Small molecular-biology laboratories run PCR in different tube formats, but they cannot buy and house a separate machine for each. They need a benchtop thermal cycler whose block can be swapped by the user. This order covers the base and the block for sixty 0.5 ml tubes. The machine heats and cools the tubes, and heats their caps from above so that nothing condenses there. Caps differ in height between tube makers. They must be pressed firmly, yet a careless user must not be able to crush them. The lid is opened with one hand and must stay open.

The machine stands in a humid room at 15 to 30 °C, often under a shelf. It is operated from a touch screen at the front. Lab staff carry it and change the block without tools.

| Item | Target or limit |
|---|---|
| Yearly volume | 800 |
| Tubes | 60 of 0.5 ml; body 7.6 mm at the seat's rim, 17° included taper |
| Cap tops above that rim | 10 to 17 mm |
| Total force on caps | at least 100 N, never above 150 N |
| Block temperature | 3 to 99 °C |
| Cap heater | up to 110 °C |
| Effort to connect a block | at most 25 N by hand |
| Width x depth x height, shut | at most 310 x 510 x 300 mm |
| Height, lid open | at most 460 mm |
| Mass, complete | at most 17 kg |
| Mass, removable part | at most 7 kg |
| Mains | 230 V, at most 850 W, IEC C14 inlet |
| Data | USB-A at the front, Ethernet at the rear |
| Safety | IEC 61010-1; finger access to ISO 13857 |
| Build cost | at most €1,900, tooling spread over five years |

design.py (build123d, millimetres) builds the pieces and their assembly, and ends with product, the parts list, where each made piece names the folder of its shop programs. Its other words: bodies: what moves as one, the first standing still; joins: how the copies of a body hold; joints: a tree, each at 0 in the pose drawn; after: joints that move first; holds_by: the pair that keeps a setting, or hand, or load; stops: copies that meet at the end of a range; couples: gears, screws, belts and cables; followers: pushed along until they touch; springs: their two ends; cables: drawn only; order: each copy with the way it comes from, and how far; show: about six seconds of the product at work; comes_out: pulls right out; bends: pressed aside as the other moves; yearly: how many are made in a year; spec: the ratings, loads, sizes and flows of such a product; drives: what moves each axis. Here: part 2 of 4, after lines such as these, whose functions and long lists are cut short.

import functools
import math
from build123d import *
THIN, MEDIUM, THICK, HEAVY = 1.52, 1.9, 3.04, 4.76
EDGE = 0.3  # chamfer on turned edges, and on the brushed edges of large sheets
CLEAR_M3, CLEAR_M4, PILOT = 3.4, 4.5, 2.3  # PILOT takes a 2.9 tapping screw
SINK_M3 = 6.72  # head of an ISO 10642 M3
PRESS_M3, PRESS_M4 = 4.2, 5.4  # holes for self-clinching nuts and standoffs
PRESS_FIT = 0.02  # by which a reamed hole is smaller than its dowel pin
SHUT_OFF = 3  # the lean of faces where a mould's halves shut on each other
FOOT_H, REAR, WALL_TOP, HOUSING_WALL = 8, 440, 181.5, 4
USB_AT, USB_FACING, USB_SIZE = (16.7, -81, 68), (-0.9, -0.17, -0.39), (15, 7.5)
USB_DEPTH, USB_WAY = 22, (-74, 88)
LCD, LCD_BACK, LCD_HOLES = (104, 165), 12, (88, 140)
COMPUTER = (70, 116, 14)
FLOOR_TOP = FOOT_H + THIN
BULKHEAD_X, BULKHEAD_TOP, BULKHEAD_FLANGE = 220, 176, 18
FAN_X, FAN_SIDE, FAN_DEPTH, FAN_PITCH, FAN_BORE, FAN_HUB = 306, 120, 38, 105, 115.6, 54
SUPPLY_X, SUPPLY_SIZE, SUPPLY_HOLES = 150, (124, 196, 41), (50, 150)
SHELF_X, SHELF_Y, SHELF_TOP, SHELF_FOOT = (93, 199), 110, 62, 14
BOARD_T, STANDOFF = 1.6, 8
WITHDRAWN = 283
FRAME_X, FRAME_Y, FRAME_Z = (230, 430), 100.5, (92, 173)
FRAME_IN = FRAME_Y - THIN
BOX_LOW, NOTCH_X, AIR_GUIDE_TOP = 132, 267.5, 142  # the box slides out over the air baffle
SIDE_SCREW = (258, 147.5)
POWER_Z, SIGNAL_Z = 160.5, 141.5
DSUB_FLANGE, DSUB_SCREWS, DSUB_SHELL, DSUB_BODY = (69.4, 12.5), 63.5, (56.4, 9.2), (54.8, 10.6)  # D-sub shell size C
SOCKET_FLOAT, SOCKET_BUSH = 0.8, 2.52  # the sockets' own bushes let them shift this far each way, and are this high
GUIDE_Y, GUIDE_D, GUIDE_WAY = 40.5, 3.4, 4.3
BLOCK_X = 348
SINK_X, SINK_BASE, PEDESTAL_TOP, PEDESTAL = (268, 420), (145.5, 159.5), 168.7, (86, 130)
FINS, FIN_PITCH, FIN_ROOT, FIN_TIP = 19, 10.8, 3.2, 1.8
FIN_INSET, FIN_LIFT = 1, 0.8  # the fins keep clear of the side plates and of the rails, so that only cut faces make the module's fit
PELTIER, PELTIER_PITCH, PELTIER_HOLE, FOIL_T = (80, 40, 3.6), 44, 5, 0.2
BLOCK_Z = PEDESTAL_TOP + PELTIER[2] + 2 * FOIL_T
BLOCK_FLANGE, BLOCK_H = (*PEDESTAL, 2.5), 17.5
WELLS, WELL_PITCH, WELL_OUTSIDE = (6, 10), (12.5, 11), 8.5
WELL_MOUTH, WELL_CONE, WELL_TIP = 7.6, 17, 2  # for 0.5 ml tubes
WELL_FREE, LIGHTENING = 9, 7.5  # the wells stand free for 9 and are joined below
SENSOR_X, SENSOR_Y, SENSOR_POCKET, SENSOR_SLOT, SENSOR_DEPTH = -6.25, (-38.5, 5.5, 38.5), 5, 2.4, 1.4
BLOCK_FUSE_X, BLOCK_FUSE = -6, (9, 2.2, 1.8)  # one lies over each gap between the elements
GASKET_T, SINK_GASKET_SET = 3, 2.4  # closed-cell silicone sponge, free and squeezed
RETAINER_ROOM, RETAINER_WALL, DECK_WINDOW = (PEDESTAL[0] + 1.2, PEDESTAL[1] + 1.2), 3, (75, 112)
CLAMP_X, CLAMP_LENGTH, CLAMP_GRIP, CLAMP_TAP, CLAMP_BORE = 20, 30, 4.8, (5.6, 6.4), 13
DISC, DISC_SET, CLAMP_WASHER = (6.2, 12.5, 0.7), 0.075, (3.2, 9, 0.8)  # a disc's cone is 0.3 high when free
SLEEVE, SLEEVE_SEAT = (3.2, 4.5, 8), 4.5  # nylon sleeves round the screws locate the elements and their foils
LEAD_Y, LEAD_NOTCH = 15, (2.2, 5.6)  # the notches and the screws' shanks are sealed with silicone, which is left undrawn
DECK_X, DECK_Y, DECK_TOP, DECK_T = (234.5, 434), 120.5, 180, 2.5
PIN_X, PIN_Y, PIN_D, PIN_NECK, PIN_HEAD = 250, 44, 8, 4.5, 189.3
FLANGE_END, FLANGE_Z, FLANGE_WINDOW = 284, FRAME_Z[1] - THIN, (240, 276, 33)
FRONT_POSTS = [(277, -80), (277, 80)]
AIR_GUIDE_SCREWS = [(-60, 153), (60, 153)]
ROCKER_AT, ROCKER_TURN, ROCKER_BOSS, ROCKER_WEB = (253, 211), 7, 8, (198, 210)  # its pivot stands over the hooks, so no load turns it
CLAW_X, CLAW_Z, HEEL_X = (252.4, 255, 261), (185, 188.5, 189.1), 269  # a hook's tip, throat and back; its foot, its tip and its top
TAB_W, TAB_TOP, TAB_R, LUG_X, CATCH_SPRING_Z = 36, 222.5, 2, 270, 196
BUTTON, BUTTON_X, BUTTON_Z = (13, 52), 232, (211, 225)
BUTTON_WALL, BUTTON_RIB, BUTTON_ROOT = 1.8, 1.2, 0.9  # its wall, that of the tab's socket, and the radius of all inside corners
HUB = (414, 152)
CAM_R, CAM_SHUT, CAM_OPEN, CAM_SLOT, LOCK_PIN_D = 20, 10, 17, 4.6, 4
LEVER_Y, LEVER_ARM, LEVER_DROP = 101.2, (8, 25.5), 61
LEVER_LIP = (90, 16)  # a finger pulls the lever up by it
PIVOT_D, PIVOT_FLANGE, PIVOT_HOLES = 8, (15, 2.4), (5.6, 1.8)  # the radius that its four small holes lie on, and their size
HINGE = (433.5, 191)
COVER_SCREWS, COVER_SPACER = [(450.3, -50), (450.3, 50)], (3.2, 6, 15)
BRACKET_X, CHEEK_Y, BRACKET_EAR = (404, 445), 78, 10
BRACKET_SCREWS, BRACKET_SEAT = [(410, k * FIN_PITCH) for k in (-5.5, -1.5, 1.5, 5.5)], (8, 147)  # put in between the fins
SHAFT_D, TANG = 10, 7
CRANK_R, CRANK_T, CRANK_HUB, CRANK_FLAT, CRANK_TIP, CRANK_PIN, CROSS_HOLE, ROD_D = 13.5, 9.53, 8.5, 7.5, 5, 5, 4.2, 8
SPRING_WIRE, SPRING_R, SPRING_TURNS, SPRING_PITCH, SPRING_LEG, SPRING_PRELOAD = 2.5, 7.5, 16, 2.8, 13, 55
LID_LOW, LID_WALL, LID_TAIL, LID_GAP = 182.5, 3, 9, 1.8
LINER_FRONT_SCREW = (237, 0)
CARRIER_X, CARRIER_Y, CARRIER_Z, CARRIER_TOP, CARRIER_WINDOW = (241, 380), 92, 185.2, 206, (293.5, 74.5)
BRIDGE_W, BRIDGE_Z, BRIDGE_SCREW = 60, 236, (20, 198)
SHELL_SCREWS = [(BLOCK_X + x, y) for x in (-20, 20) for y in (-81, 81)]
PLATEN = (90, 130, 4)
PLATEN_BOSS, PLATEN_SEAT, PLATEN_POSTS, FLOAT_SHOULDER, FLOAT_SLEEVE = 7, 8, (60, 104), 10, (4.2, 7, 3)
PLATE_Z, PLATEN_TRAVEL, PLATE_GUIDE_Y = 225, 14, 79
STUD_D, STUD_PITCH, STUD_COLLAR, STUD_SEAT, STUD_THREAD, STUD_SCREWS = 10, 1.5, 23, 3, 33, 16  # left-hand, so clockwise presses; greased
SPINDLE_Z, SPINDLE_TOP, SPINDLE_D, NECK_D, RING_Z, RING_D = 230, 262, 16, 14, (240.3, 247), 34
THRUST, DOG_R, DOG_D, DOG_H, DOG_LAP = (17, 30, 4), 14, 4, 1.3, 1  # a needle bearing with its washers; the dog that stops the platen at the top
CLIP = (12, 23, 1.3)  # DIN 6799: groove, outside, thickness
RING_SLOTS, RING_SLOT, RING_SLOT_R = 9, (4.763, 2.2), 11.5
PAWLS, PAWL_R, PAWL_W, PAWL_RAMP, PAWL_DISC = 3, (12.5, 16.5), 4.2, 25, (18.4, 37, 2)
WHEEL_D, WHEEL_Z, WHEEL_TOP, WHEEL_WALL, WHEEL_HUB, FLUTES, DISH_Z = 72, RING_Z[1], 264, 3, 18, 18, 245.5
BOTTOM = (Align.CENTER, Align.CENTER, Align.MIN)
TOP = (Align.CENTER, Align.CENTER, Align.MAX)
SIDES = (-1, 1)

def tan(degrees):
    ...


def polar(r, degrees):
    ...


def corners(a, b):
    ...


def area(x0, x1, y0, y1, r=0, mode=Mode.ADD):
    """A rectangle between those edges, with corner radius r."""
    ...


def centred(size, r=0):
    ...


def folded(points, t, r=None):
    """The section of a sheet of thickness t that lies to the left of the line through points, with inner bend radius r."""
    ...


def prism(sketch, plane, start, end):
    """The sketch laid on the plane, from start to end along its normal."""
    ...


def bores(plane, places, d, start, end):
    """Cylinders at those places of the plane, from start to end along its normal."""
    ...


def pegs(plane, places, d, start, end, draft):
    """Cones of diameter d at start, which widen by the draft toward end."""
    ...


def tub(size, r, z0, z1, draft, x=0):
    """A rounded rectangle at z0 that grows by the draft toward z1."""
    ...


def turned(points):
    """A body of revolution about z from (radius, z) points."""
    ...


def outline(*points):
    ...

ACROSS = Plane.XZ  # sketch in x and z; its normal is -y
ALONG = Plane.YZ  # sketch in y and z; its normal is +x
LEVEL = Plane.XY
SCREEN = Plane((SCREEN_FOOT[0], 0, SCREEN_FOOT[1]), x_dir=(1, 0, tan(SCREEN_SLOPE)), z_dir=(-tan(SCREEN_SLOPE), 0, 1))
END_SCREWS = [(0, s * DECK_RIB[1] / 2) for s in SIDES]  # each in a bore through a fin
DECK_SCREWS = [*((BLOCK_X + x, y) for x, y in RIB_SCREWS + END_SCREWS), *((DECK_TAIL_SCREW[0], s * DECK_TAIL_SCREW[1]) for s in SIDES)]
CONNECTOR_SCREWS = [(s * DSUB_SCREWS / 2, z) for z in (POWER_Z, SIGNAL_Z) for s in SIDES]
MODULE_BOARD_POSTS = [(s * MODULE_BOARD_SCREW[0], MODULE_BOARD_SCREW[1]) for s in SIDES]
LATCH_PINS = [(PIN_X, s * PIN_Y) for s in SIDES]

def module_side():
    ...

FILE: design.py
def make_connector_panel():
    """The module's front. The plugs go in from behind; the top flange carries the latch pins, and has a window to plug the leads through."""
    front, top, relief = FRAME_X[0], FRAME_Z[1], 2 * THIN + 0.5
    face, flange, ears = (front, front + THIN), (FLANGE_Z, top), SIDE_SCREW[0] + 6
    with BuildPart() as panel:
        add(prism(folded([(ears, FRAME_IN), (front, FRAME_IN), (front, -FRAME_IN), (ears, -FRAME_IN)], THIN), LEVEL, BOX_LOW, top - relief))
        add(prism(folded([(FLANGE_END, top), (front, top), (front, BOX_LOW)], THIN), ACROSS, relief - FRAME_IN, FRAME_IN - relief))
        add(prism(module_side(), ACROSS, -FRAME_Y, FRAME_Y), mode=Mode.INTERSECT)
        add([prism(Pos(0, z) * dee(-0.2), ALONG, *face) for z in (POWER_Z, SIGNAL_Z)], mode=Mode.SUBTRACT)
        add(prism(area(*FLANGE_WINDOW[:2], -FLANGE_WINDOW[2], FLANGE_WINDOW[2], 5), LEVEL, *flange), mode=Mode.SUBTRACT)
        add(bores(ALONG, CONNECTOR_SCREWS, CLEAR_M3, *face), mode=Mode.SUBTRACT)
        add(bores(ALONG, [(s * GUIDE_Y, z) for s in SIDES for z in (POWER_Z, SIGNAL_Z)], GUIDE_WAY, *face), mode=Mode.SUBTRACT)
        add(bores(ALONG, MODULE_BOARD_POSTS, PRESS_M3, *face), mode=Mode.SUBTRACT)
        add(bores(LEVEL, LATCH_PINS, PRESS_M4, *flange) + bores(LEVEL, FRONT_POSTS, CLEAR_M3, *flange), mode=Mode.SUBTRACT)
        add(bores(ACROSS, [SIDE_SCREW], PRESS_M3, -FRAME_IN, FRAME_IN), mode=Mode.SUBTRACT)
    return panel.part


def make_air_guide():
    """It shuts the connector box below, and leads the air into the fins."""
    with BuildPart() as guide:
        add(prism(folded([(FRAME_X[0] + 2, BOX_LOW), (245, BOX_LOW), (SINK_X[0], AIR_GUIDE_TOP), (SINK_X[0], SINK_BASE[1])], THIN), ACROSS, -95, 95))
        add(bores(ALONG, AIR_GUIDE_SCREWS, CLEAR_M3, SINK_X[0] - THIN, SINK_X[0]), mode=Mode.SUBTRACT)
    return guide.part


PIN_COLLAR, PIN_CATCH, PIN_THREAD, PIN_PLAIN, TOMMY = 3, PIN_HEAD - DECK_TOP, 11, 3, 1.5
PIN_SLOPE, PIN_LAND = 28, 0.6
PIN_KNEE = round(PIN_CATCH + PIN_LAND + PIN_D / 4 / tan(PIN_SLOPE), 1)
PIN_TOP = PIN_KNEE + 0.8
PIN_CONE = [(PIN_D / 4 - 0.8, PIN_TOP), (PIN_D / 4, PIN_KNEE), (PIN_D / 2, PIN_CATCH + PIN_LAND)]
PIN_STEM = [(1.5, -PIN_THREAD), (2, 0.5 - PIN_THREAD), (2, 0), (PIN_D / 2, 0)]  # M4


def make_latch_pin():
    r, neck = PIN_D / 2, PIN_NECK / 2
    with BuildPart() as pin:
        add(turned([(0, -PIN_THREAD), *PIN_STEM, (r, PIN_COLLAR), (neck, PIN_COLLAR), (neck, PIN_CATCH), (r, PIN_CATCH), *PIN_CONE[::-1], (0, PIN_TOP)]))
        add(bores(ACROSS, [(0, PIN_COLLAR / 2)], TOMMY, -r, r), mode=Mode.SUBTRACT)  # for a tommy bar
    return pin.part


CAM_CENTRE = (CAM_OPEN ** 2 - CAM_SHUT ** 2) / (2 * CAM_SHUT)  # the slot is one arc, and ends at dead centre


def cam_draw(lever):
    """How far the module stands short of home at that angle of the lever."""
    c, s = polar(CAM_CENTRE, lever)
    return math.sqrt((CAM_SHUT + CAM_CENTRE) ** 2 - s * s) - c - CAM_SHUT


def make_lock_lever():
    """Sized from its axis, hanging down."""
    wide, (near, far) = LEVER_Y + THICK, LEVER_ARM
    with BuildSketch() as side:
        Circle(CAM_R)
        with BuildLine():
            Polyline((far, 0), (far, -LEVER_DROP - 1), (near, -LEVER_DROP - 1), (near, 0), polar(CAM_R, 70))
            TangentArc((far, 0), polar(CAM_R, 70), tangent=(0, 1))
        make_face()
        with BuildLine(mode=Mode.PRIVATE) as track:
            RadiusArc((-CAM_SHUT, 0), (0, CAM_OPEN), CAM_SHUT + CAM_CENTRE)
        SlotArc(track.edge(), CAM_SLOT, mode=Mode.SUBTRACT)
        mouth = CAM_SLOT / 2
        add(outline((-mouth, CAM_OPEN), (mouth, CAM_OPEN), (mouth + 1.2, CAM_R + 1), (-mouth - 1.2, CAM_R + 1)), mode=Mode.SUBTRACT)
        fillet([v for v in side.vertices() if -mouth - 1.5 < v.X < -mouth and v.Y > CAM_OPEN], 0.7)  # the hook's tip
        Circle(PIVOT_D / 2 + 0.1, mode=Mode.SUBTRACT)
    with BuildPart() as lever:
        add(prism(folded([(-wide, 30), (-wide, -LEVER_DROP), (wide, -LEVER_DROP), (wide, 30)], THICK), ALONG, -30, 30))
        add(prism(side.sketch, ACROSS, -wide, wide), mode=Mode.INTERSECT)
        half, root = LEVER_LIP[0] / 2, far - 2 * THICK - 0.5
        add(prism(area(root, far, -half - 3.5, half + 3.5), LEVEL, -LEVER_DROP, THICK - LEVER_DROP), mode=Mode.SUBTRACT)
        add(prism(folded([(near, -LEVER_DROP), (far, -LEVER_DROP), (far, LEVER_LIP[1] - LEVER_DROP)], THICK), ACROSS, -half, half))
        fillet(lever.edges().filter_by(Axis.X).filter_by(lambda e: abs(e.center().Y) < half + 1).group_by(Axis.Z)[-1], 5)
    return lever.part


PIVOT_LENGTH = round(LEVER_Y + THICK - FRAME_Y + 0.01, 2)

PIVOT_TOP, PIVOT_R = PIVOT_LENGTH + PIVOT_FLANGE[1], PIVOT_D / 2 - 0.02
PIVOT_HOLES_AT = [polar(PIVOT_HOLES[0], 45 + 90 * k) for k in range(4)]
PIVOT_JOURNAL = [(PIVOT_R - EDGE, 0), (PIVOT_R, EDGE), (PIVOT_R, PIVOT_LENGTH), (PIVOT_FLANGE[0] / 2, PIVOT_LENGTH)]


def make_pivot_bush():
    rim = PIVOT_FLANGE[0] / 2
    with BuildPart() as bush:
        add(turned([(CLEAR_M4 / 2, 0), *PIVOT_JOURNAL, (rim, PIVOT_TOP - EDGE), (rim - EDGE, PIVOT_TOP), (CLEAR_M4 / 2, PIVOT_TOP)]))
        add(bores(LEVEL, PIVOT_HOLES_AT, PIVOT_HOLES[1], PIVOT_LENGTH, PIVOT_TOP), mode=Mode.SUBTRACT)
    return bush.part


# ---------------------------------------------------------------- thermal stack

ZONES = (-PELTIER_PITCH, 0, PELTIER_PITCH)
CLAMP_SCREWS = [(s * CLAMP_X, y) for y in ZONES for s in SIDES]
CLAMP_AT = [(BLOCK_X + x, y) for x, y in CLAMP_SCREWS]
DISC_PACK = 3 * (2 * DISC[2] + DISC_SET)  # three nested pairs in series give 1,320 N at 0.75 of travel
CLAMP_HEAD = BLOCK_Z + CLAMP_GRIP - CLAMP_LENGTH
CLAMP_SEAT = CLAMP_HEAD + CLAMP_WASHER[2] + DISC_PACK
WELL_AT = [((i - (WELLS[0] - 1) / 2) * WELL_PITCH[0], (j - (WELLS[1] - 1) / 2) * WELL_PITCH[1]) for i in range(WELLS[0]) for j in range(WELLS[1])]
BETWEEN_WELLS = [((i - (WELLS[0] - 2) / 2) * WELL_PITCH[0], (j - (WELLS[1] - 2) / 2) * WELL_PITCH[1]) for i in range(WELLS[0] - 1) for j in range(WELLS[1] - 1)]
LIGHTENED = [p for p in BETWEEN_WELLS if min(math.dist(p, screw) for screw in CLAMP_SCREWS) > LIGHTENING / 2 + 3]
FLANGE_R, BODY_R = 4, WELL_OUTSIDE / 2 + 0.3
BLOCK_BODY = [(n - 1) * p + 2 * BODY_R for n, p in zip(WELLS, WELL_PITCH)]
WELL_BALL = (WELL_MOUTH / 2 - WELL_TIP / math.cos(math.radians(WELL_CONE / 2))) / tan(WELL_CONE / 2)  # depth of the tip's centre
LEAD_Z, SENSOR_Z = PEDESTAL_TOP + FOIL_T + PELTIER[2] / 2, BLOCK_Z + SENSOR_DEPTH / 2
FUSE_Y, FLANGE_TOP = [s * PELTIER_PITCH / 2 for s in SIDES], BLOCK_Z + BLOCK_FLANGE[2]
FUSE_SLOT_END = BLOCK_FUSE_X + BLOCK_FUSE[0] / 2 + 4  # the far lead is folded back here
LEAD_NOTCHES = [*(y + s * LEAD_Y for y in ZONES for s in SIDES), *SENSOR_Y, *FUSE_Y]
POST_TAP, PIVOT_TAP = (7, 9), (10, 12.5)  # thread and drill depths


def sink_profile(stock=0):
    """The extrusion's section in y and z; stock is left on the pedestal and on the base's edges."""
    low, (root, top), side, edge = FRAME_Z[0] + FIN_LIFT, SINK_BASE, FRAME_IN - FIN_INSET, FRAME_IN + stock
    points = [(-edge, top), (-edge, root), (-side, root), (-side, low), (FIN_TIP - side, low), (FIN_ROOT - side, root)]
    for k in range(1, FINS - 1):
        y = (k - (FINS - 1) / 2) * FIN_PITCH
        points += [(y - FIN_ROOT / 2, root), (y - FIN_TIP / 2, low), (y + FIN_TIP / 2, low), (y + FIN_ROOT / 2, root)]
    half, high = PEDESTAL[1] / 2, PEDESTAL_TOP + stock
    return points + [(side - FIN_ROOT, root), (side - FIN_TIP, low), (side, low), (side, root), (edge, root), (edge, top),
                     (half, top), (half, high), (-half, high), (-half, top)]


def tapped(plane, places, d, face, way, depths):
    """Blind tapped holes from that face of the plane, going the given way."""
    core = {3: 2.5, 4: 3.3}[d]
    return bores(plane, places, d, face, face + way * depths[0]) + bores(plane, places, core, face, face + way * depths[1])


def make_heat_sink():
    low, (root, top) = FRAME_Z[0], SINK_BASE
    with BuildPart() as sink:
        add(prism(outline(*sink_profile()), ALONG, *SINK_X))
        for end, s in zip(SINK_X, SIDES):
            add(prism(area(end, BLOCK_X + s * PEDESTAL[0] / 2, -FRAME_IN, FRAME_IN), LEVEL, top, BLOCK_Z), mode=Mode.SUBTRACT)
        add(bores(LEVEL, CLAMP_AT, SLEEVE[1], PEDESTAL_TOP - SLEEVE_SEAT, PEDESTAL_TOP), mode=Mode.SUBTRACT)
        add(bores(LEVEL, CLAMP_AT + DECK_SCREWS, CLEAR_M3, root, PEDESTAL_TOP) + bores(LEVEL, BRACKET_SCREWS, CLEAR_M4, root, top), mode=Mode.SUBTRACT)
        add(bores(LEVEL, CLAMP_AT, CLAMP_BORE, low, CLAMP_SEAT), mode=Mode.SUBTRACT)
        add(bores(LEVEL, [(BLOCK_X + x, y) for x, y in END_SCREWS], BRACKET_SEAT[0], low, root), mode=Mode.SUBTRACT)
        add(bores(LEVEL, BRACKET_SCREWS, BRACKET_SEAT[0], low, BRACKET_SEAT[1]), mode=Mode.SUBTRACT)
        add(tapped(LEVEL, FRONT_POSTS, 3, top, -1, POST_TAP), mode=Mode.SUBTRACT)
        add(tapped(ALONG, AIR_GUIDE_SCREWS, 3, SINK_X[0], 1, POST_TAP), mode=Mode.SUBTRACT)
        for s in SIDES:
            add(tapped(ACROSS, [HUB], 4, s * FRAME_IN, -s, PIVOT_TAP), mode=Mode.SUBTRACT)
    return sink.part


def make_sample_block():
    """Sized from the middle of its underside."""
    flange, body = BLOCK_FLANGE[2], BLOCK_H - WELL_FREE
    touch = polar(WELL_TIP, -WELL_CONE / 2)
    with BuildPart() as well:
        with BuildSketch(Plane.XZ):
            with BuildLine():
                Polyline((0, -WELL_BALL - WELL_TIP), (0, 0), (WELL_MOUTH / 2, 0), (touch[0], touch[1] - WELL_BALL))
                RadiusArc((touch[0], touch[1] - WELL_BALL), (0, -WELL_BALL - WELL_TIP), WELL_TIP)
            make_face()
        revolve(axis=Axis.Z)
    with BuildPart() as block:
        add(prism(centred(BLOCK_FLANGE, FLANGE_R), LEVEL, 0, flange))
        add(prism(centred(BLOCK_BODY, BODY_R), LEVEL, flange, body))
        add(bores(LEVEL, WELL_AT, WELL_OUTSIDE, body, BLOCK_H))
        add(bores(LEVEL, LIGHTENED, LIGHTENING, flange, body), mode=Mode.SUBTRACT)
        with Locations(*[(x, y, BLOCK_H) for x, y in WELL_AT]):
            add(well.part, mode=Mode.SUBTRACT)
        with BuildSketch():
            for y in SENSOR_Y:
                with Locations((SENSOR_X, y)):
                    Circle(SENSOR_POCKET / 2)
                add(area(-BLOCK_FLANGE[0] / 2, SENSOR_X, y - SENSOR_SLOT / 2, y + SENSOR_SLOT / 2))
            for y in FUSE_Y:
                with Locations((FUSE_SLOT_END - BLOCK_FLANGE[0] / 2, y)):
                    SlotCenterToCenter(BLOCK_FLANGE[0], SENSOR_SLOT)
        extrude(amount=SENSOR_DEPTH, mode=Mode.SUBTRACT)
        add(tapped(LEVEL, CLAMP_SCREWS, 3, 0, 1, CLAMP_TAP), mode=Mode.SUBTRACT)
    return block.part


RETAINER_LOW, RETAINER = SINK_BASE[1] + SINK_GASKET_SET, [side + 2 * RETAINER_WALL for side in RETAINER_ROOM]


def retainer_room(grow=0):
    return tub([side + 2 * grow for side in RETAINER_ROOM], 1.5 + grow, FLANGE_TOP, RETAINER_LOW - 1, SHUT_OFF)


def lead_notches():
    wide, deep = LEAD_NOTCH
    return [Pos(0, y) * tub((RETAINER_WALL + 4, wide), 0.5, FLANGE_TOP - deep, FLANGE_TOP + 1, 2, (RETAINER_WALL - RETAINER[0]) / 2) for y in LEAD_NOTCHES]


def make_retainer():
    """The wall of the elements' chamber, between two gaskets. It carries no clamp load; the leads are laid into its notches."""
    with BuildPart() as retainer:
        add(tub(RETAINER, 1.5 + RETAINER_WALL, FLANGE_TOP, RETAINER_LOW, 0.7))
        add([retainer_room(), *lead_notches()], mode=Mode.SUBTRACT)
    return retainer.part


def gasket(outer, inner, radii, t):
    with BuildPart() as frame:
        with BuildSketch():
            RectangleRounded(*outer, radii[0])
            RectangleRounded(*inner, radii[1], mode=Mode.SUBTRACT)
        extrude(amount=t)
    return frame.part


# outside, inside, the corner radii of both, thickness
BLOCK_GASKET = (RETAINER, DECK_WINDOW, (1.5 + RETAINER_WALL, 6), GASKET_T)  # the deck presses it on the block's flange and on the retainer
SINK_GASKET = ([side + 2 for side in RETAINER], [side + 1 for side in PEDESTAL], (5, 1.2), GASKET_T)


def make_block_gasket():
    return gasket(*BLOCK_GASKET)


def make_sink_gasket():
    return gasket(*SINK_GASKET)


# ---------------------------------------------------------------- hinge

ROD_AT = (HINGE[0], HINGE[1] - CRANK_R)
CRANK_ANGLE = math.degrees(math.asin((CRANK_TIP + ROD_D / 2) / CRANK_R)) - 90  # lid open: the cranks lie on the rod
CRANK_Y = round(CHEEK_Y - 1.4 - CRANK_T / 2, 2)  # beside the bushes' flanges, so that shaft and rod bend little
ARM_Y = CARRIER_Y + MEDIUM
SHAFT_HALF, SHAFT_GROUND, SHAFT_TAP, ROD_TAP = ARM_Y + HEAVY - 0.1, SHAFT_D - 0.04, (8.5, 11), (8.5, 11)
DAMPER_T, DAMPER_COLLAR = 22, 7
CRANK_SEAT, ROD_HALF, ROD_HOLE = CRANK_PIN - PRESS_FIT, CHEEK_Y + THICK - 0.1, ROD_D + 0.1

# Each spring stands with its long leg in a hole of the bracket, and pushes a crank's pin with its short leg.
LEG_LEAD = math.degrees(math.acos((SPRING_R + (SPRING_WIRE + CRANK_PIN) / 2) / CRANK_R))
SPRING_SWEEP = round(360 * SPRING_TURNS + CRANK_ANGLE - LEG_LEAD, 1)
SPRING_LENGTH, SPRING_FOOT, FOOT_HOLE = SPRING_PITCH * SPRING_SWEEP / 360, HINGE[1] - SINK_BASE[1], SPRING_WIRE + 0.2
SPRING_Y = round(CRANK_Y - CRANK_T / 2 - SPRING_WIRE / 2 - 0.6 - SPRING_LENGTH, 1)


def make_hinge_bracket():
    (front, rear), low, wide = BRACKET_X, SINK_BASE[1], CHEEK_Y + THICK
    r, floor = rear - HINGE[0], (low, low + THICK)
    feet = [(HINGE[0] + SPRING_R - (FOOT_HOLE - SPRING_WIRE) / 2, s * SPRING_Y) for s in SIDES]
    with BuildSketch() as cheek:
        add(outline((front, low), (rear, low), (rear, HINGE[1]), (HINGE[0] - r, HINGE[1]), (HINGE[0] - r, low + 16), (front, low + 16)))
        with Locations(HINGE):
            Circle(r)
    with BuildPart() as bracket:
        add(prism(folded([(-wide, 210), (-wide, low), (wide, low), (wide, 210)], THICK), ALONG, front, rear))
        add(prism(cheek.sketch, ACROSS, -wide, wide), mode=Mode.INTERSECT)
        with BuildSketch(LEVEL.offset(low)):  # ears for the cover
            with Locations(*[(x - BRACKET_EAR / 2, y) for x, y in COVER_SCREWS]):
                SlotCenterToCenter(BRACKET_EAR, BRACKET_EAR)
        extrude(amount=THICK)
        add(bores(ACROSS, [HINGE], SHAFT_D + 2, -wide, wide) + bores(ACROSS, [ROD_AT], ROD_HOLE, -wide, wide), mode=Mode.SUBTRACT)
        add(bores(LEVEL, BRACKET_SCREWS, 4, *floor) + bores(LEVEL, COVER_SCREWS, CLEAR_M3, *floor), mode=Mode.SUBTRACT)
        add(bores(LEVEL, feet, FOOT_HOLE, *floor), mode=Mode.SUBTRACT)
    return bracket.part


def make_hinge_shaft():
    cross = Plane((0, 0, 0), x_dir=(0, 0, 1), z_dir=(*polar(1, CRANK_ANGLE + 90), 0))
    with BuildPart() as shaft:
        Cylinder(SHAFT_GROUND / 2, 2 * SHAFT_HALF)
        chamfer(shaft.edges().filter_by(GeomType.CIRCLE), EDGE)
        for s in SIDES:
            add(tapped(LEVEL, [(0, 0)], 4, s * SHAFT_HALF, -s, SHAFT_TAP), mode=Mode.SUBTRACT)
            add([prism(area(k * TANG / 2, k * SHAFT_D, -SHAFT_D, SHAFT_D), LEVEL, *sorted((s * ARM_Y, s * SHAFT_HALF))) for k in SIDES], mode=Mode.SUBTRACT)
        add(bores(cross, [(s * CRANK_Y, 0) for s in SIDES], 4, -SHAFT_D, SHAFT_D), mode=Mode.SUBTRACT)
    return shaft.part


def rod(half):
    with BuildPart() as bar:
        Cylinder(ROD_D / 2, 2 * half)
        chamfer(bar.edges().filter_by(GeomType.CIRCLE), EDGE)
        for s in SIDES:
            add(tapped(LEVEL, [(0, 0)], 4, s * half, -s, ROD_TAP), mode=Mode.SUBTRACT)
    return bar.part


def make_stop_rod():
    return rod(ROD_HALF)


def make_spring_crank():
    with BuildPart() as crank:
        with BuildSketch():
            Circle(CRANK_HUB)
            Rectangle(2 * CRANK_HUB, 2 * CRANK_FLAT, mode=Mode.INTERSECT)
            with Locations((CRANK_R / 2, 0)):
                SlotCenterToCenter(CRANK_R, 2 * CRANK_TIP)
        extrude(amount=CRANK_T / 2, both=True)
        add(bores(LEVEL, [(0, 0)], SHAFT_D, -CRANK_T, CRANK_T) + bores(LEVEL, [(CRANK_R, 0)], CRANK_SEAT, -CRANK_T, CRANK_T), mode=Mode.SUBTRACT)
        add(bores(ACROSS, [(0, 0)], CROSS_HOLE, -CRANK_HUB, CRANK_HUB), mode=Mode.SUBTRACT)
    return crank.part


def spring_path(hand):
    turn = Edge.make_helix(SPRING_PITCH, SPRING_LENGTH / SPRING_TURNS, SPRING_R)
    coil = [Pos(0, 0, k * SPRING_LENGTH / SPRING_TURNS) * Rot(0, 0, k * SPRING_SWEEP / SPRING_TURNS) * turn for k in range(SPRING_TURNS)]
    first, last = coil[0] @ 0, coil[-1] @ 1
    path = [Edge.make_line(first - (0, SPRING_FOOT), first), *coil, Edge.make_line(last, last + polar(SPRING_LEG, SPRING_SWEEP + 90))]
    return path if hand > 0 else [e.mirror(Plane.XY) for e in path]


def lid_spring(hand):
    with BuildPart() as spring:
        for run in spring_path(hand):
            with BuildSketch(Plane(run @ 0, z_dir=((run % 0).X, (run % 0).Y, 0))):
                Circle(SPRING_WIRE / 2)
            sweep(path=run, is_frenet=True)
    return spring.part


def make_left_lid_spring():
    return lid_spring(-1)


def make_right_lid_spring():
    return lid_spring(1)


# ---------------------------------------------------------------- lid carrier and catch

CARRIER_FACE = CARRIER_Z + MEDIUM
BRIDGE_SCREWS = [(BLOCK_X + s * BRIDGE_SCREW[0], BRIDGE_SCREW[1]) for s in SIDES]
STUD_HOLE, WEB_X = 3, BUTTON_X - MEDIUM / 2
ARM_SCREWS, ARM_R = [(x - HINGE[0], z - HINGE[1]) for x, z in BRIDGE_SCREWS], LID_TAIL - 0.5


def make_hinge_arm():
    """Sized from the hinge's axis, with the lid shut; the shaft's flats drive it."""
    (front, high), (rear, _) = ARM_SCREWS
    with BuildSketch() as seat:
        Circle(SHAFT_D / 2 + 0.1)
        Rectangle(2 * SHAFT_D, TANG + 0.1, mode=Mode.INTERSECT)
    with BuildPart() as arm:
        with BuildSketch():
            Circle(ARM_R)
            with Locations(((front + rear) / 2, high)):
                SlotCenterToCenter(rear - front, 14)
            add(outline((rear, high - 7), (-25, high - 10), (0, -ARM_R), (0, ARM_R), (-25, high + 7), (rear, high + 7)))
            add(seat.sketch, mode=Mode.SUBTRACT)
            with Locations(*ARM_SCREWS):
                Circle(CLEAR_M4 / 2, mode=Mode.SUBTRACT)
        extrude(amount=HEAVY)
    return arm.part


def make_lid_carrier():
    """Its slots guide the rocker's hooks and end their travel."""
    (front, rear), floor, (x, z) = CARRIER_X, (CARRIER_Z, CARRIER_FACE), ROCKER_AT
    c, s = polar(1, ROCKER_TURN)
    slot_end = x + (CLAW_X[2] - x) * c + (z - CLAW_Z[0]) * s
    with BuildSketch() as side:
        add(area(front, rear, CARRIER_Z, CARRIER_TOP))
        with Locations((x, z - 5)):
            SlotCenterToCenter(10, ROD_D + 4, rotation=90)
    with BuildPart() as carrier:
        add(prism(folded([(-ARM_Y, 230), (-ARM_Y, CARRIER_Z), (ARM_Y, CARRIER_Z), (ARM_Y, 230)], MEDIUM), ALONG, front, rear))
        add(prism(side.sketch, ACROSS, -ARM_Y, ARM_Y), mode=Mode.INTERSECT)
        add(prism(area(LINER_FRONT_SCREW[0] - 4.2, front + 3, -6, 6, 2), LEVEL, *floor))
        with BuildSketch(LEVEL.offset(CARRIER_Z)):
            add(area(CARRIER_WINDOW[0], rear + 10, -CARRIER_WINDOW[1], CARRIER_WINDOW[1], 6))
            add(area(LUG_X - 4, CARRIER_WINDOW[0] + 5, -11, 11, 1))
            for u, v in LATCH_PINS:
                with Locations((u, v)):
                    Circle(PIN_D / 2 + 1)
                add(area(u, slot_end, v - MEDIUM / 2 - 0.3, v + MEDIUM / 2 + 0.3))
        extrude(amount=MEDIUM, mode=Mode.SUBTRACT)
        add(prism(folded([(LUG_X - 6, CARRIER_Z), (LUG_X + MEDIUM, CARRIER_Z), (LUG_X + MEDIUM, CATCH_SPRING_Z + 6)], MEDIUM), ACROSS, -8, 8))
        add(bores(ALONG, [(0, CATCH_SPRING_Z)], STUD_HOLE, LUG_X, LUG_X + MEDIUM), mode=Mode.SUBTRACT)
        add(bores(LEVEL, [LINER_FRONT_SCREW], 3, *floor), mode=Mode.SUBTRACT)
        add(bores(LEVEL, SHELL_SCREWS, 7, *floor), mode=Mode.SUBTRACT)  # for the screwdriver
        add(bores(ACROSS, [*BRIDGE_SCREWS, ROCKER_AT], CLEAR_M4, -ARM_Y, ARM_Y), mode=Mode.SUBTRACT)
    return carrier.part


def make_latch_rod():
    return rod(CARRIER_Y)


def make_latch_rocker():
    """A bail that turns on the latch rod: the button presses its web down, and both hooks swing back together. At rest its heels lie on the carrier."""
    (x, z), (low, high), (tip, throat, back), (foot, nose, top) = ROCKER_AT, ROCKER_WEB, CLAW_X, CLAW_Z
    wide, half = PIN_Y + MEDIUM / 2, TAB_W / 2
    with BuildSketch() as arm:
        add(outline((WEB_X, low), (throat, low), (throat, top), (tip, top), (tip, nose), (throat, foot), (back, foot), (back, CARRIER_FACE),
                    (HEEL_X, CARRIER_FACE), (HEEL_X, CARRIER_FACE + 4), (x + ROCKER_BOSS - 1, z), (x - ROCKER_BOSS + 1, high), (WEB_X, high)))
        with Locations(ROCKER_AT):
            Circle(ROCKER_BOSS)
            Circle(ROD_D / 2 + 1, mode=Mode.SUBTRACT)
    with BuildPart() as rocker:
        add(prism(folded([(HEEL_X, wide), (WEB_X, wide), (WEB_X, -wide), (HEEL_X, -wide)], MEDIUM), LEVEL, foot, z + ROCKER_BOSS + 1))
        add(prism(arm.sketch, ACROSS, -wide, wide), mode=Mode.INTERSECT)
        with BuildSketch(ALONG.offset(WEB_X)):
            add([area(-half, half, low, TAB_TOP, TAB_R), area(-6, 6, CATCH_SPRING_Z - 4, high, 2)])
            with Locations((0, CATCH_SPRING_Z)):
                Circle(STUD_HOLE / 2, mode=Mode.SUBTRACT)
        extrude(amount=MEDIUM)
    return rocker.part

def make_release_button():
    """A cap with a socket under its roof. The rocker's tab seats in the socket's round root, and is bonded there with epoxy."""
    low, top = BUTTON_Z
    roof, slot = top - 2, (MEDIUM + 0.2, TAB_W + 1.6)
    with BuildPart() as button:
        add(tub(BUTTON, 2.5, low, top, -1))
        fillet(button.edges().group_by(Axis.Z)[-1], 1.2)
        add(tub([side - 2 * BUTTON_WALL for side in BUTTON], 1.3, low, roof, -1), mode=Mode.SUBTRACT)
        add(tub([side + 2 * BUTTON_RIB for side in slot], 1 + BUTTON_RIB, roof, low, -0.5))
        add(tub(slot, 1, roof, low, 0.5), mode=Mode.SUBTRACT)
        fillet(button.edges().filter_by_position(Axis.Z, roof - 0.1, roof + 0.1), BUTTON_ROOT)
    return button.part


# ---------------------------------------------------------------- platen and its drive

PLATE_TOP = PLATE_Z + THICK
PLATEN_Z = PLATE_TOP - FLOAT_SHOULDER - PLATEN_SEAT
PLATEN_FLOAT = round(FLOAT_SHOULDER - THICK - FLOAT_SLEEVE[2], 2)  # the springs give 120 N at 2.3 and 176 N at its end, on PTFE sleeves
FLOAT_AT, PLATEN_TAP = corners(*PLATEN_POSTS), (5.3, 6.2)
PLATE_GUIDES = [(0, s * PLATE_GUIDE_Y) for s in SIDES]
STUD_AT = [(0, s * STUD_SCREWS / 2) for s in SIDES]
PLATE_WIRE_HOLE, PLATE_WIRE_D, GUIDE_HOLE, FLOAT_HOLE = (26, -28), 12, 6.2, 4.3
DOG_SCREW, DOG_ANGLE = (-DOG_R, 0), 180 - 2 * math.degrees(math.asin(DOG_D / 2 / DOG_R))
PAWL_LIFT, PAWL_Z, WAVE = PAWL_W * tan(PAWL_RAMP), WHEEL_Z + WHEEL_WALL, (19, 24, 5.5)
WASHER_Z = PAWL_Z + PAWL_DISC[2] + WAVE[2]
CLIP_Z = WASHER_Z + 1


def make_spindle_bridge():
    top, foot = BRIDGE_Z + THICK, BRIDGE_SCREW[1] - 7
    with BuildPart() as bridge:
        add(prism(folded([(CARRIER_Y, foot), (CARRIER_Y, top), (-CARRIER_Y, top), (-CARRIER_Y, foot)], THICK), ALONG, BLOCK_X - BRIDGE_W / 2,
                  BLOCK_X + BRIDGE_W / 2))
        add(bores(LEVEL, [(BLOCK_X, 0)], SPINDLE_D + 2, BRIDGE_Z, top), mode=Mode.SUBTRACT)
        add(bores(LEVEL, [(BLOCK_X + x, y) for x, y in PLATE_GUIDES], 5, BRIDGE_Z, top), mode=Mode.SUBTRACT)
        add(bores(LEVEL, SHELL_SCREWS, CLEAR_M3, BRIDGE_Z, top), mode=Mode.SUBTRACT)
        add(bores(ACROSS, BRIDGE_SCREWS, PRESS_M4, -CARRIER_Y, CARRIER_Y), mode=Mode.SUBTRACT)
    return bridge.part


def make_pressure_plate():
    with BuildPart() as plate:
        with BuildSketch():
            RectangleRounded(PLATEN_POSTS[0] + 16, PLATEN_POSTS[1] + 16, 8)
            SlotCenterToCenter(2 * PLATE_GUIDE_Y, 16, rotation=90)
            for places, d in ((PLATE_GUIDES, GUIDE_HOLE), (FLOAT_AT, FLOAT_HOLE), ([PLATE_WIRE_HOLE], PLATE_WIRE_D),
                              ([(0, 0)], STUD_D + 0.3), (STUD_AT, 3), ([DOG_SCREW], DOG_D)):
                with Locations(*places):
                    Circle(d / 2, mode=Mode.SUBTRACT)
        extrude(amount=THICK)
    return plate.part


def platen_outline():
    return centred(PLATEN[:2], 4)


def make_platen():
    with BuildPart() as platen:
        add(prism(platen_outline(), LEVEL, 0, PLATEN[2]))
        add(bores(LEVEL, FLOAT_AT, PLATEN_BOSS, PLATEN[2], PLATEN_SEAT))
        add(tapped(LEVEL, FLOAT_AT, 3, PLATEN_SEAT, -1, PLATEN_TAP), mode=Mode.SUBTRACT)
    return platen.part


STUD_TIP, STUD_RELIEF, STUD_ROOT = STUD_SEAT + STUD_THREAD, (STUD_SEAT, STUD_SEAT + 3), STUD_D / 2 - 1.1
STUD_OUTSIDE = [(STUD_D / 2 - 1, STUD_TIP), (STUD_D / 2, STUD_TIP - 1), (STUD_D / 2, STUD_SEAT), (STUD_COLLAR / 2, STUD_SEAT), (STUD_COLLAR / 2, 0)]


def relief(floor, span):
    """What a turned groove takes away."""
    return turned([(floor, span[0]), (floor + 3, span[0]), (floor + 3, span[1]), (floor, span[1])])


def make_lead_stud():
    with BuildPart() as stud:
        add(turned([(0, STUD_TIP), *STUD_OUTSIDE, (0, 0)]))
        add(relief(STUD_ROOT, STUD_RELIEF), mode=Mode.SUBTRACT)
        add(bores(LEVEL, STUD_AT, CLEAR_M3, 0, STUD_SEAT), mode=Mode.SUBTRACT)
    return stud.part


# The spindle nut is sized from the underside of its flange; the dog hangs below that.
NUT_H, NUT_FLANGE = SPINDLE_TOP - SPINDLE_Z, (RING_D / 2, BRIDGE_Z - THRUST[2] - SPINDLE_Z)
NUT_JOURNAL, NUT_SEAT, NUT_SPIGOT = SPINDLE_D / 2 - 0.02, NECK_D / 2 + 0.02, (THRUST[0] / 2 - 0.03, NUT_FLANGE[1] + THRUST[2] - 0.3)
NUT_RING, NUT_GROOVE = RING_Z[0] - SPINDLE_Z, (CLIP_Z - 0.05 - SPINDLE_Z, CLIP_Z + CLIP[2] - SPINDLE_Z)
NUT_OUTSIDE = [(NUT_SEAT - EDGE, NUT_H), (NUT_SEAT, NUT_H - EDGE), (NUT_SEAT, NUT_RING), (NUT_JOURNAL, NUT_RING), (NUT_JOURNAL, NUT_SPIGOT[1]), NUT_SPIGOT,
               (NUT_SPIGOT[0], NUT_FLANGE[1]), NUT_FLANGE, (NUT_FLANGE[0], 0)]
RING_H, RING_BORE = RING_Z[1] - RING_Z[0], NECK_D + 0.1


def make_spindle_nut():
    with BuildPart() as spindle:
        add(turned([(STUD_D / 2, NUT_H), *NUT_OUTSIDE, (STUD_D / 2, 0)]))
        add(relief(CLIP[0] / 2, NUT_GROOVE), mode=Mode.SUBTRACT)
        add(bores(LEVEL, [(DOG_R, 0)], DOG_D, -DOG_H, 0))
    return spindle.part


def make_clutch_ring():
    with BuildPart() as collar:
        add(ring(RING_BORE, RING_D, RING_H))
        chamfer(collar.edges().filter_by(GeomType.CIRCLE), EDGE)
        with BuildSketch(LEVEL.offset(RING_H)):
            with PolarLocations(RING_SLOT_R + 5, RING_SLOTS):
                SlotCenterToCenter(10, RING_SLOT[0])
        extrude(amount=-RING_SLOT[1], mode=Mode.SUBTRACT)
    return collar.part


def round_pawls(shape):
    return [Rot(0, 0, 360 * k / PAWLS) * Pos(sum(PAWL_R) / 2, 0) * shape for k in range(PAWLS)]


def make_pawl_disc():
    """Sized from its underside. The pawls reach through the wheel's floor, and their ramps lead when it turns clockwise."""
    (bore, outside, high), long, half, tip = PAWL_DISC, PAWL_R[1] - PAWL_R[0], PAWL_W / 2, -WHEEL_WALL - PAWL_LIFT
    with BuildPart() as pawl:
        add(tub((long, PAWL_W), 0.3, tip, 0, 0.5))
        add(prism(outline((-half - 1, -WHEEL_WALL + tan(PAWL_RAMP)), (half + 1, tip - tan(PAWL_RAMP)), (-half - 1, tip - 1)), ALONG, -long, long),
            mode=Mode.SUBTRACT)
    with BuildPart() as disc:
        add(turned([(bore / 2 + 0.05, 0), (outside / 2 - 0.05, 0), (outside / 2, high), (bore / 2, high)]))
        add(round_pawls(pawl.part))
    return disc.part


WHEEL_H, CAP_D, HUB_H = WHEEL_TOP - WHEEL_Z, WHEEL_D - 5, WASHER_Z - 0.2 - WHEEL_Z


def pawl_ways(grow=0):
    return round_pawls(tub((PAWL_R[1] - PAWL_R[0] + 0.4 + grow, PAWL_W + 0.4 + grow), 0.3, 0, WHEEL_WALL, 1))


def make_pressure_wheel():
    r, lean, bore = WHEEL_D / 2, WHEEL_H * tan(2), NECK_D / 2 + 0.15
    inner, ledge = r - WHEEL_WALL - 0.8, WHEEL_H - THIN
    with BuildPart() as wheel:
        add(turned([(bore, 0), (r - lean - 1, 0), (r - lean, 1), (r, WHEEL_H), (CAP_D / 2 + 0.15, WHEEL_H), (CAP_D / 2 + 0.15, ledge), (inner, ledge),
                    (inner - lean, WHEEL_WALL + 1), (inner - lean - 1, WHEEL_WALL), (WHEEL_HUB / 2, WHEEL_WALL), (WHEEL_HUB / 2 - 0.1, HUB_H),
                    (bore + 0.1, HUB_H)]))
        add(pegs(LEVEL, [polar(r + 4.2, 360 * (k + 0.5) / FLUTES) for k in range(FLUTES)], 10, WHEEL_H, 0, 2), mode=Mode.SUBTRACT)
        add(pawl_ways(), mode=Mode.SUBTRACT)
    return wheel.part


def make_wheel_cap():
    with BuildPart() as cap:
        Cylinder(CAP_D / 2, THIN, align=BOTTOM)
    return cap.part


def ring(bore, outside, high):
    with BuildPart() as part:
        Cylinder(outside / 2, high, align=BOTTOM)
        Cylinder(bore / 2, high, align=BOTTOM, mode=Mode.SUBTRACT)
    return part.part


# wire, outside diameter, active coils, free and fitted lengths
CATCH_SPRING = (0.6, 6, 16, 49, round(LUG_X - WEB_X - MEDIUM, 2))
PLATEN_SPRING = (1.1, 10, 2.5, 12.2, round(PLATE_Z - PLATEN_Z - PLATEN[2], 2))


def coil(wire, outside, coils, free, fitted):
    return ring(outside - 2 * wire, outside, fitted)


def make_catch_spring():
    return coil(*CATCH_SPRING)


def make_platen_spring():
    return coil(*PLATEN_SPRING)


# ---------------------------------------------------------------- bought parts

def socket_in(head, top, across, depth):
    with BuildPart() as screw:
        add(head)
        with BuildSketch(LEVEL.offset(top)):
            RegularPolygon(across / 2, 6, major_radius=False)
        extrude(amount=-depth, mode=Mode.SUBTRACT)
    return screw.part


def shank(d, length):
    return [(0, -length), (0.38 * d, -length), (d / 2, 0.12 * d - length)]


@functools.cache
def button_screw(d, length):  # ISO 7380
    r, high = 0.95 * d, 0.55 * d
    body = turned([*shank(d, length), (d / 2, 0), (r, 0), (r, 0.15 * high), (0.9 * r, 0.4 * high), (0.42 * r, high), (0, high)])
    return socket_in(body, high, {3: 2, 4: 2.5}[d], 0.35 * d)


def cap_screw(d, length):  # ISO 4762
    r, key = {3: (2.75, 2.5), 4: (3.5, 3)}[d]
    return socket_in(turned([*shank(d, length), (d / 2, 0), (r, 0), (r, 0.9 * d), (0.9 * r, d), (0, d)]), d, key, 0.55 * d)


def countersunk_screw(length):  # ISO 10642 M3
    return socket_in(turned([*shank(3, length), (1.5, 1.5 - SINK_M3 / 2), (SINK_M3 / 2, 0), (0, 0)]), 0, 2, 1.1)


def tapping_screw(d, length):
    r, high = 0.95 * d, 0.83 * d
    with BuildPart() as screw:
        add(turned([(0, -length), (0.1 * d, -length), (d / 2, 0.8 * d - length), (d / 2, 0), (r, 0), (r, 0.55 * high), (0.65 * r, high), (0, high)]))
        with Locations((0, 0, high)):
            Box(d, 0.2 * d, high, mode=Mode.SUBTRACT)
            Box(0.2 * d, d, high, mode=Mode.SUBTRACT)
    return screw.part


def shoulder_screw(d, length, thread, reach, head, high):
    """The shoulder stands on z = 0."""
    body = turned([*shank(thread, reach), (thread / 2, 0), (d / 2, 0), (d / 2, length), (head / 2, length), (head / 2, length + high), (0, length + high)])
    return socket_in(body, length + high, d / 2, high / 2)


def nut(d, across, high):
    with BuildPart() as part:
        with BuildSketch():
            RegularPolygon(across / 2, 6, major_radius=False)
            Circle(d / 2, mode=Mode.SUBTRACT)
        extrude(amount=high)
    return part.part


def dowel(d, length):
    return turned([(0, 0), (d / 2 - 0.3, 0), (d / 2, 0.5), (d / 2, length - 0.5), (d / 2 - 0.3, length), (0, length)])


def flanged_bush(d, flange, length):
    """The flange, 1 thick, stands on z = 0."""
    return turned([(d / 2 + 0.02, 1 - length), (d / 2 + 1, 1 - length), (d / 2 + 1, 0), (flange / 2, 0), (flange / 2, 1), (d / 2 + 0.02, 1)])


def slab(*size):
    with BuildPart() as part:
        Box(*size, align=BOTTOM)
    return part.part


def make_clutch_clip():  # DIN 6799
    with BuildPart() as clip:
        add(ring(*CLIP))
        add(prism(area(0, CLIP[1], -5.2, 5.2), LEVEL, 0, CLIP[2]), mode=Mode.SUBTRACT)
    return clip.part


def make_post():
    high = FLANGE_Z - SINK_BASE[1]
    with BuildPart() as post:
        with BuildSketch():
            RegularPolygon(2.75, 6, major_radius=False)
        extrude(amount=high)
        Cylinder(1.5, 6, align=TOP)
        add(bores(LEVEL, [(0, 0)], 3, high - 7, high), mode=Mode.SUBTRACT)
    return post.part


def make_insert():
    return turned([(1.5, 0), (2, 0), (2, -4), (1.5, -4)])


def clinch_nut(d):
    neck, body, high = {3: (PRESS_M3 / 2, 3.15, 1.5), 4: (PRESS_M4 / 2, 3.95, 2)}[d]
    return turned([(d / 2, -0.9), (neck, -0.9), (neck, 0), (body, 0), (body, high), (d / 2, high)])


def clinch_stud(length):
    return turned([(0, 0), (STUD_HOLE / 2, 0), (STUD_HOLE / 2, length - 0.36), (STUD_HOLE / 2 - 0.36, length), (0, length)])


def make_lock_nut():  # ISO 10511 M3
    with BuildPart() as part:
        add(nut(3, 5.5, 2.4))
        add(turned([(1.5, 2.4), (2.6, 2.4), (2.2, 4), (1.5, 4)]))
    return part.part


def grommet(hole, panel):
    """The panel lies on z = 0."""
    bore, seat, rim = hole / 2 - 2, hole / 2, hole / 2 + 1.5
    return turned([(bore, -1.5), (seat, -1.5), (rim, -0.5), (rim, 0), (seat, 0), (seat, panel), (rim, panel), (rim, panel + 0.5), (seat, panel + 1.5),
                   (bore, panel + 1.5)])


def make_cable_clip():
    with BuildPart() as clip:
        Box(19, 19, 1.5, align=BOTTOM)
        Box(8, 14, 9, align=BOTTOM)
        add(prism(area(-5.5, 5.5, 1.5, 7.5, 1), ALONG, -5, 5), mode=Mode.SUBTRACT)
    return clip.part


def make_disc_spring():
    return ring(*DISC[:2], DISC_PACK)


def holed(size):
    """An element or its foil, with the holes for two clamp screws."""
    with BuildPart() as part:
        Box(*size, align=BOTTOM)
        add(bores(LEVEL, [(s * CLAMP_X, 0) for s in SIDES], PELTIER_HOLE, 0, size[2]), mode=Mode.SUBTRACT)
    return part.part


def make_foot():
    return turned([(1.7, 0), (10, 0), (9, 1 - FOOT_H), (8, -FOOT_H), (3.8, -FOOT_H), (3.8, -2.8), (1.7, -2.8)])


def make_earth_terminal():
    with BuildPart() as terminal:
        add(ring(4.3, 8, 0.8))
        add(prism(area(3, 9, -2, 2), LEVEL, 0, 0.8))
        add(bores(ALONG, [(0, 2)], 4, 8, 17))
    return terminal.part


def make_fan_frame():
    reach = (FAN_BORE - FAN_HUB) / 2 + 1.5
    with BuildPart() as frame:
        with BuildSketch(LEVEL, LEVEL.offset(FAN_DEPTH - 5)):
            RectangleRounded(FAN_SIDE, FAN_SIDE, 6.3)
        extrude(amount=5)
        Cylinder(FAN_SIDE / 2 - 0.2, FAN_DEPTH, align=BOTTOM)
        Cylinder(FAN_BORE / 2, FAN_DEPTH, align=BOTTOM, mode=Mode.SUBTRACT)
        Cylinder(FAN_HUB / 2, 4.5, align=BOTTOM)
        with PolarLocations(FAN_HUB / 2 - 1 + reach / 2, 4):
            Box(reach, 4.6, 4.5, align=BOTTOM)
        add(bores(LEVEL, corners(FAN_PITCH, FAN_PITCH), 4.3, 0, FAN_DEPTH), mode=Mode.SUBTRACT)
    return frame.part


def make_fan_rotor():
    low, high, tip = 4.9, FAN_DEPTH - 0.5, FAN_BORE / 2 - 1.5
    with BuildPart() as blade:
        for r, lean in ((FAN_HUB / 2 - 0.6, 48), (tip + 2, 28)):
            c, s = polar(1, lean)
            half = (high - low - 0.8) / s / 2 * 0.94
            with BuildSketch(Plane((r, 0, (low + high) / 2), (0, c, s), (1, 0, 0))):
                with BuildLine():
                    ThreePointArc((-half, 0), (0, half * 0.14 + 1.3), (half, 0))
                    ThreePointArc((half, 0), (0, half * 0.14), (-half, 0))
                make_face()
        loft()
        add(bores(LEVEL, [(0, 0)], 2 * tip, low, high), mode=Mode.INTERSECT)
    with BuildPart() as rotor:
        add(bores(LEVEL, [(0, 0)], FAN_HUB, low, high))
        fillet(rotor.edges().group_by(Axis.Z)[-1], 2)
        with PolarLocations(0, 5):
            add(blade.part)
    return rotor.part


SUPPLY_LEDGE = (16, 14)  # the terminals' step at the +y end: its width and its height


def make_power_supply():
    long, wide, high = SUPPLY_SIZE
    with BuildPart() as supply:
        Box(*SUPPLY_SIZE, align=BOTTOM)
        add(prism(area(-long, long, wide / 2 - SUPPLY_LEDGE[0], wide), LEVEL, SUPPLY_LEDGE[1], high), mode=Mode.SUBTRACT)
        with Locations((0, wide / 2 - 8, SUPPLY_LEDGE[1])):
            with GridLocations(11, 0, 9, 1):
                Box(9.5, 12, 8, align=BOTTOM)
        with BuildSketch(LEVEL.offset(high)):
            with GridLocations(0, 10, 1, 14):
                SlotOverall(90, 4)
        extrude(amount=-1, mode=Mode.SUBTRACT)
        add(bores(LEVEL, corners(*SUPPLY_HOLES), 4, 0, 6), mode=Mode.SUBTRACT)
    return supply.part


def make_mains_inlet():
    with BuildPart() as inlet:
        with BuildSketch():
            RectangleRounded(31, 51.5, 2)
            SlotOverall(50, 12)
        extrude(amount=3)
        with BuildSketch():
            RectangleRounded(27.1, 47.1, 2.3)
        extrude(amount=-24)
        add(prism(outline((-12.3, -21.8), (12.3, -21.8), (12.3, -10.2), (7.3, -5.2), (-7.3, -5.2), (-12.3, -10.2)), LEVEL, -13.5, 3), mode=Mode.SUBTRACT)
        with Locations((-7, -15.5, -14), (7, -15.5, -14), (0, -11.5, -14)):
            Box(2, 4, 15.5, align=BOTTOM)
            with Locations((0, 0, -10)):
                Box(0.8, 4.8, 8, align=TOP)
        with Locations((0, 14, 3)):
            Box(19.2, 13, 18, mode=Mode.SUBTRACT)
        with Locations((-20, 0, 3), (20, 0, 3)):
            CounterSinkHole(1.7, 3.36, counter_sink_angle=90)
        with BuildSketch(LEVEL.offset(3)):  # the fuse drawer
            Rectangle(24, 8)
            Rectangle(23, 7, mode=Mode.SUBTRACT)
        extrude(amount=-1.5, mode=Mode.SUBTRACT)
    return inlet.part


def make_inlet_boot():
    """It is stretched over the inlet's back and covers the tabs; the three cores leave by its slot."""
    with BuildPart() as boot:
        add(prism(centred((29.5, 49.5), 3.5), LEVEL, -44, -6))
        add(prism(centred((25.7, 45.5), 1.6), LEVEL, -42.8, -6), mode=Mode.SUBTRACT)
        add(prism(area(-10, 10, -18, -9.5, 3), LEVEL, -44, -42), mode=Mode.SUBTRACT)
    return boot.part


def make_mains_rocker():
    with BuildPart() as rocker:
        add(prism(outline((-8.8, 6.5), (0, 3.8), (8.8, 3.8), (8.8, -6), (-8.8, -6)), ACROSS, -20.3, -7.7))
    return rocker.part


def make_network_socket():
    with BuildPart() as socket:
        with BuildSketch():
            RectangleRounded(36, 19, 3)
        extrude(amount=-7)
        Box(20, 19, 32, align=TOP)
        Box(16, 15, THIN, align=BOTTOM)
        with Locations((0, 1, THIN)):
            Box(11.7, 7, 15, align=TOP, mode=Mode.SUBTRACT)  # RJ45
            with Locations((0, -4.5)):
                Box(6, 3, 15, align=TOP, mode=Mode.SUBTRACT)
        add(bores(LEVEL, [(-14, 0), (14, 0)], 3, -7, 0), mode=Mode.SUBTRACT)
    return socket.part


def make_usb_socket():
    """The flange stands on z = 0; two sprung barbs catch behind the wall."""
    wide, high = USB_SIZE
    with BuildPart() as socket:
        with BuildSketch():
            RectangleRounded(wide + 3, high + 3, 1.5)
        extrude(amount=0.8)
        with BuildSketch():
            RectangleRounded(wide, high, 1)
        extrude(amount=-USB_DEPTH)
        catch = -HOUSING_WALL - 0.15
        add([prism(outline((s * high / 2, catch), (s * (high / 2 + 0.8), catch), (s * high / 2, catch - 5)), ALONG, -3, 3) for s in SIDES])
        with BuildSketch(LEVEL.offset(0.8)):
            Rectangle(12.5, 5.1)  # USB-A
            with Locations((0, 1)):
                Rectangle(11, 1.8, mode=Mode.SUBTRACT)
        extrude(amount=-9, mode=Mode.SUBTRACT)
    return socket.part


def make_touch_display():
    with BuildPart() as display:
        add(prism(centred(LCD, 1.5), LEVEL, -LCD_BACK, -THIN))
        with Locations((0, 0, -LCD_BACK)):
            Box(*COMPUTER, align=TOP)
        add(bores(LEVEL, corners(*LCD_HOLES), 3, -LCD_BACK, 6 - LCD_BACK), mode=Mode.SUBTRACT)
    return display.part


POWER_CONTACTS = [((k - 3.5) * 6.86, 0) for k in range(8)]
SIGNAL_CONTACTS = [((k - 9) * 2.77, 1.42) for k in range(19)] + [((k - 8.5) * 2.77, -1.42) for k in range(18)]
DSUB_DEPTH, DSUB_CUPS, DSUB_BACK = 6, 12, STANDOFF - THIN - 1
SOCKET_X, PLUG_X = BULKHEAD_X + THIN + SOCKET_BUSH, FRAME_X[0] + THIN + 1  # the backs of their flanges
DSUB_HOLES = [(s * DSUB_SCREWS / 2, 0) for s in SIDES]


def dee(inset):
    long, high = DSUB_SHELL[0] / 2 - inset, DSUB_SHELL[1] / 2 - inset
    with BuildSketch(mode=Mode.PRIVATE) as shape:
        add(outline((-long - 0.4, high), (1.2 - long, -high), (long - 1.2, -high), (long + 0.4, high)))
        fillet(shape.vertices(), 2.6 - inset)
    return shape.sketch


def dsub(contacts, d, male, cups):
    """The flange stands on z = 0; the mating side points to +z. A plug has threaded bushes behind its flange, a socket floating ones."""
    bush = 3 if male else SOCKET_BUSH
    with BuildPart() as connector:
        add(prism(centred(DSUB_FLANGE, 1.5), LEVEL, 0, 1))
        add(prism(centred(DSUB_BODY, 2), LEVEL, -DSUB_BACK, 0))
        add(bores(LEVEL, DSUB_HOLES, 5.5, -bush, 0))
        add(bores(LEVEL, DSUB_HOLES, 3 if male else 3.2, -bush, 1), mode=Mode.SUBTRACT)
        add(prism(dee(0 if male else 0.7), LEVEL, 1, 1 + DSUB_DEPTH))
        if male:
            add(prism(dee(0.5), LEVEL, 1, 1 + DSUB_DEPTH), mode=Mode.SUBTRACT)
            add(bores(LEVEL, contacts, d, 1, DSUB_DEPTH + 0.4))
        else:
            add(bores(LEVEL, contacts, d + 0.2, 1, 1 + DSUB_DEPTH), mode=Mode.SUBTRACT)
        if cups:
            add(bores(LEVEL, contacts, d, -DSUB_CUPS, -DSUB_BACK))
    return connector.part


def make_heater_foil():
    with BuildPart() as foil:
        with BuildSketch():
            RectangleRounded(PLATEN[0] - 4, PLATEN[1] - 4, 3)
            with Locations(*FLOAT_AT):
                Circle(PLATEN_SPRING[1] / 2 + 1, mode=Mode.SUBTRACT)
        extrude(amount=0.5)
    return foil.part


def make_damper_case():
    with BuildPart() as case:
        add(bores(LEVEL, [(0, 0)], 18, 0, DAMPER_T))
        with BuildSketch():
            with Locations((0, -CRANK_R / 2)):
                SlotCenterToCenter(CRANK_R, ROD_D + 5, rotation=90)
            with Locations((0, -CRANK_R)):
                Circle(ROD_D / 2 + 0.1, mode=Mode.SUBTRACT)
        extrude(amount=6)
        add(bores(LEVEL, [(0, 0)], 14, 0, DAMPER_T), mode=Mode.SUBTRACT)
    return case.part


DAMPER_SCREW_Z = DAMPER_T + DAMPER_COLLAR / 2


def make_damper_rotor():
    end = DAMPER_T + DAMPER_COLLAR
    with BuildPart() as rotor:
        add(turned([(SHAFT_D / 2, 0), (6.95, 0), (6.95, DAMPER_T + 0.1), (9, DAMPER_T + 0.1), (9, end), (SHAFT_D / 2, end)]))
        add(bores(ACROSS, [(0, DAMPER_SCREW_Z)], 4, -10, 0), mode=Mode.SUBTRACT)
    return rotor.part


def set_screw(length):  # ISO 4026 M4
    return socket_in(turned([*shank(4, length), (2, 0), (0, 0)]), 0, 2, 1.5)


# ---------------------------------------------------------------- assembly

UP, DOWN, REARWARD, FORWARD, LEFT, RIGHT = (0, 0, 1), (0, 0, -1), (1, 0, 0), (-1, 0, 0), (0, 1, 0), (0, -1, 0)
OUT_OF_SCREEN, INTO_SCREEN = tuple(SCREEN.z_dir), tuple(-SCREEN.z_dir)
BASE = Location()
MODULE = Pos(WITHDRAWN, 0, 0)
LID = MODULE * Pos(HINGE[0], 0, HINGE[1]) * Rot(0, 90, 0) * Pos(-HINGE[0], 0, -HINGE[1])
AXLE = MODULE * Pos(HINGE[0], 0, HINGE[1]) * ACROSS.location
STACK = MODULE * Pos(BLOCK_X, 0, 0)
DRIVE = LID * Pos(BLOCK_X, 0, 0)
FOIL_TOP, EARTH_Z = PLATEN_Z + PLATEN[2] + 0.5, FLOOR_TOP + 3.7
MODULE_BOARD_X, CONTROL_BOARD_X = FRAME_X[0] + STANDOFF, BULKHEAD_X + THIN - STANDOFF
BRIDGE_BOARD_Z = SHELF_TOP - THIN + STANDOFF
SINK_SENSOR_AT, SINK_FUSE_AT = (285, 46), (285, 68)
LID_SENSOR_AT, LID_FUSE_AT = (0, -24), (24, -8)


def on_level(frame, places, z, way=1):
    """Places on a level face, pointing up or down."""
    return [frame * Location(Plane((x, y, z), x_dir=REARWARD, z_dir=(0, 0, way))) for x, y in places]


def on_wall(frame, places, x, way):
    """Places in y and z on a cross wall, pointing rearward or forward."""
    return [frame * Location(Plane((x, y, z), x_dir=(0, way, 0), z_dir=(way, 0, 0))) for y, z in places]


def on_sides(frame, places, y, way=1):
    """Places in x and z on the right side and then on the left, pointing outward or inward."""
    return [frame * Location(Plane((x, s * y, z), x_dir=REARWARD, z_dir=(0, s * way, 0))) for s in SIDES for x, z in places]


def copies(shape, places):
    return [place * shape for place in places]


if __name__ == "__main__":
    m3x6, m3x10, m4x6, m4x8, m4x12 = (button_screw(*size) for size in ((3, 6), (3, 10), (4, 6), (4, 8), (4, 12)))
    tapper, standoff, clinch, lock_nut = tapping_screw(2.9, 9.5), ring(3, PRESS_M3, STANDOFF), clinch_nut(3), make_lock_nut()
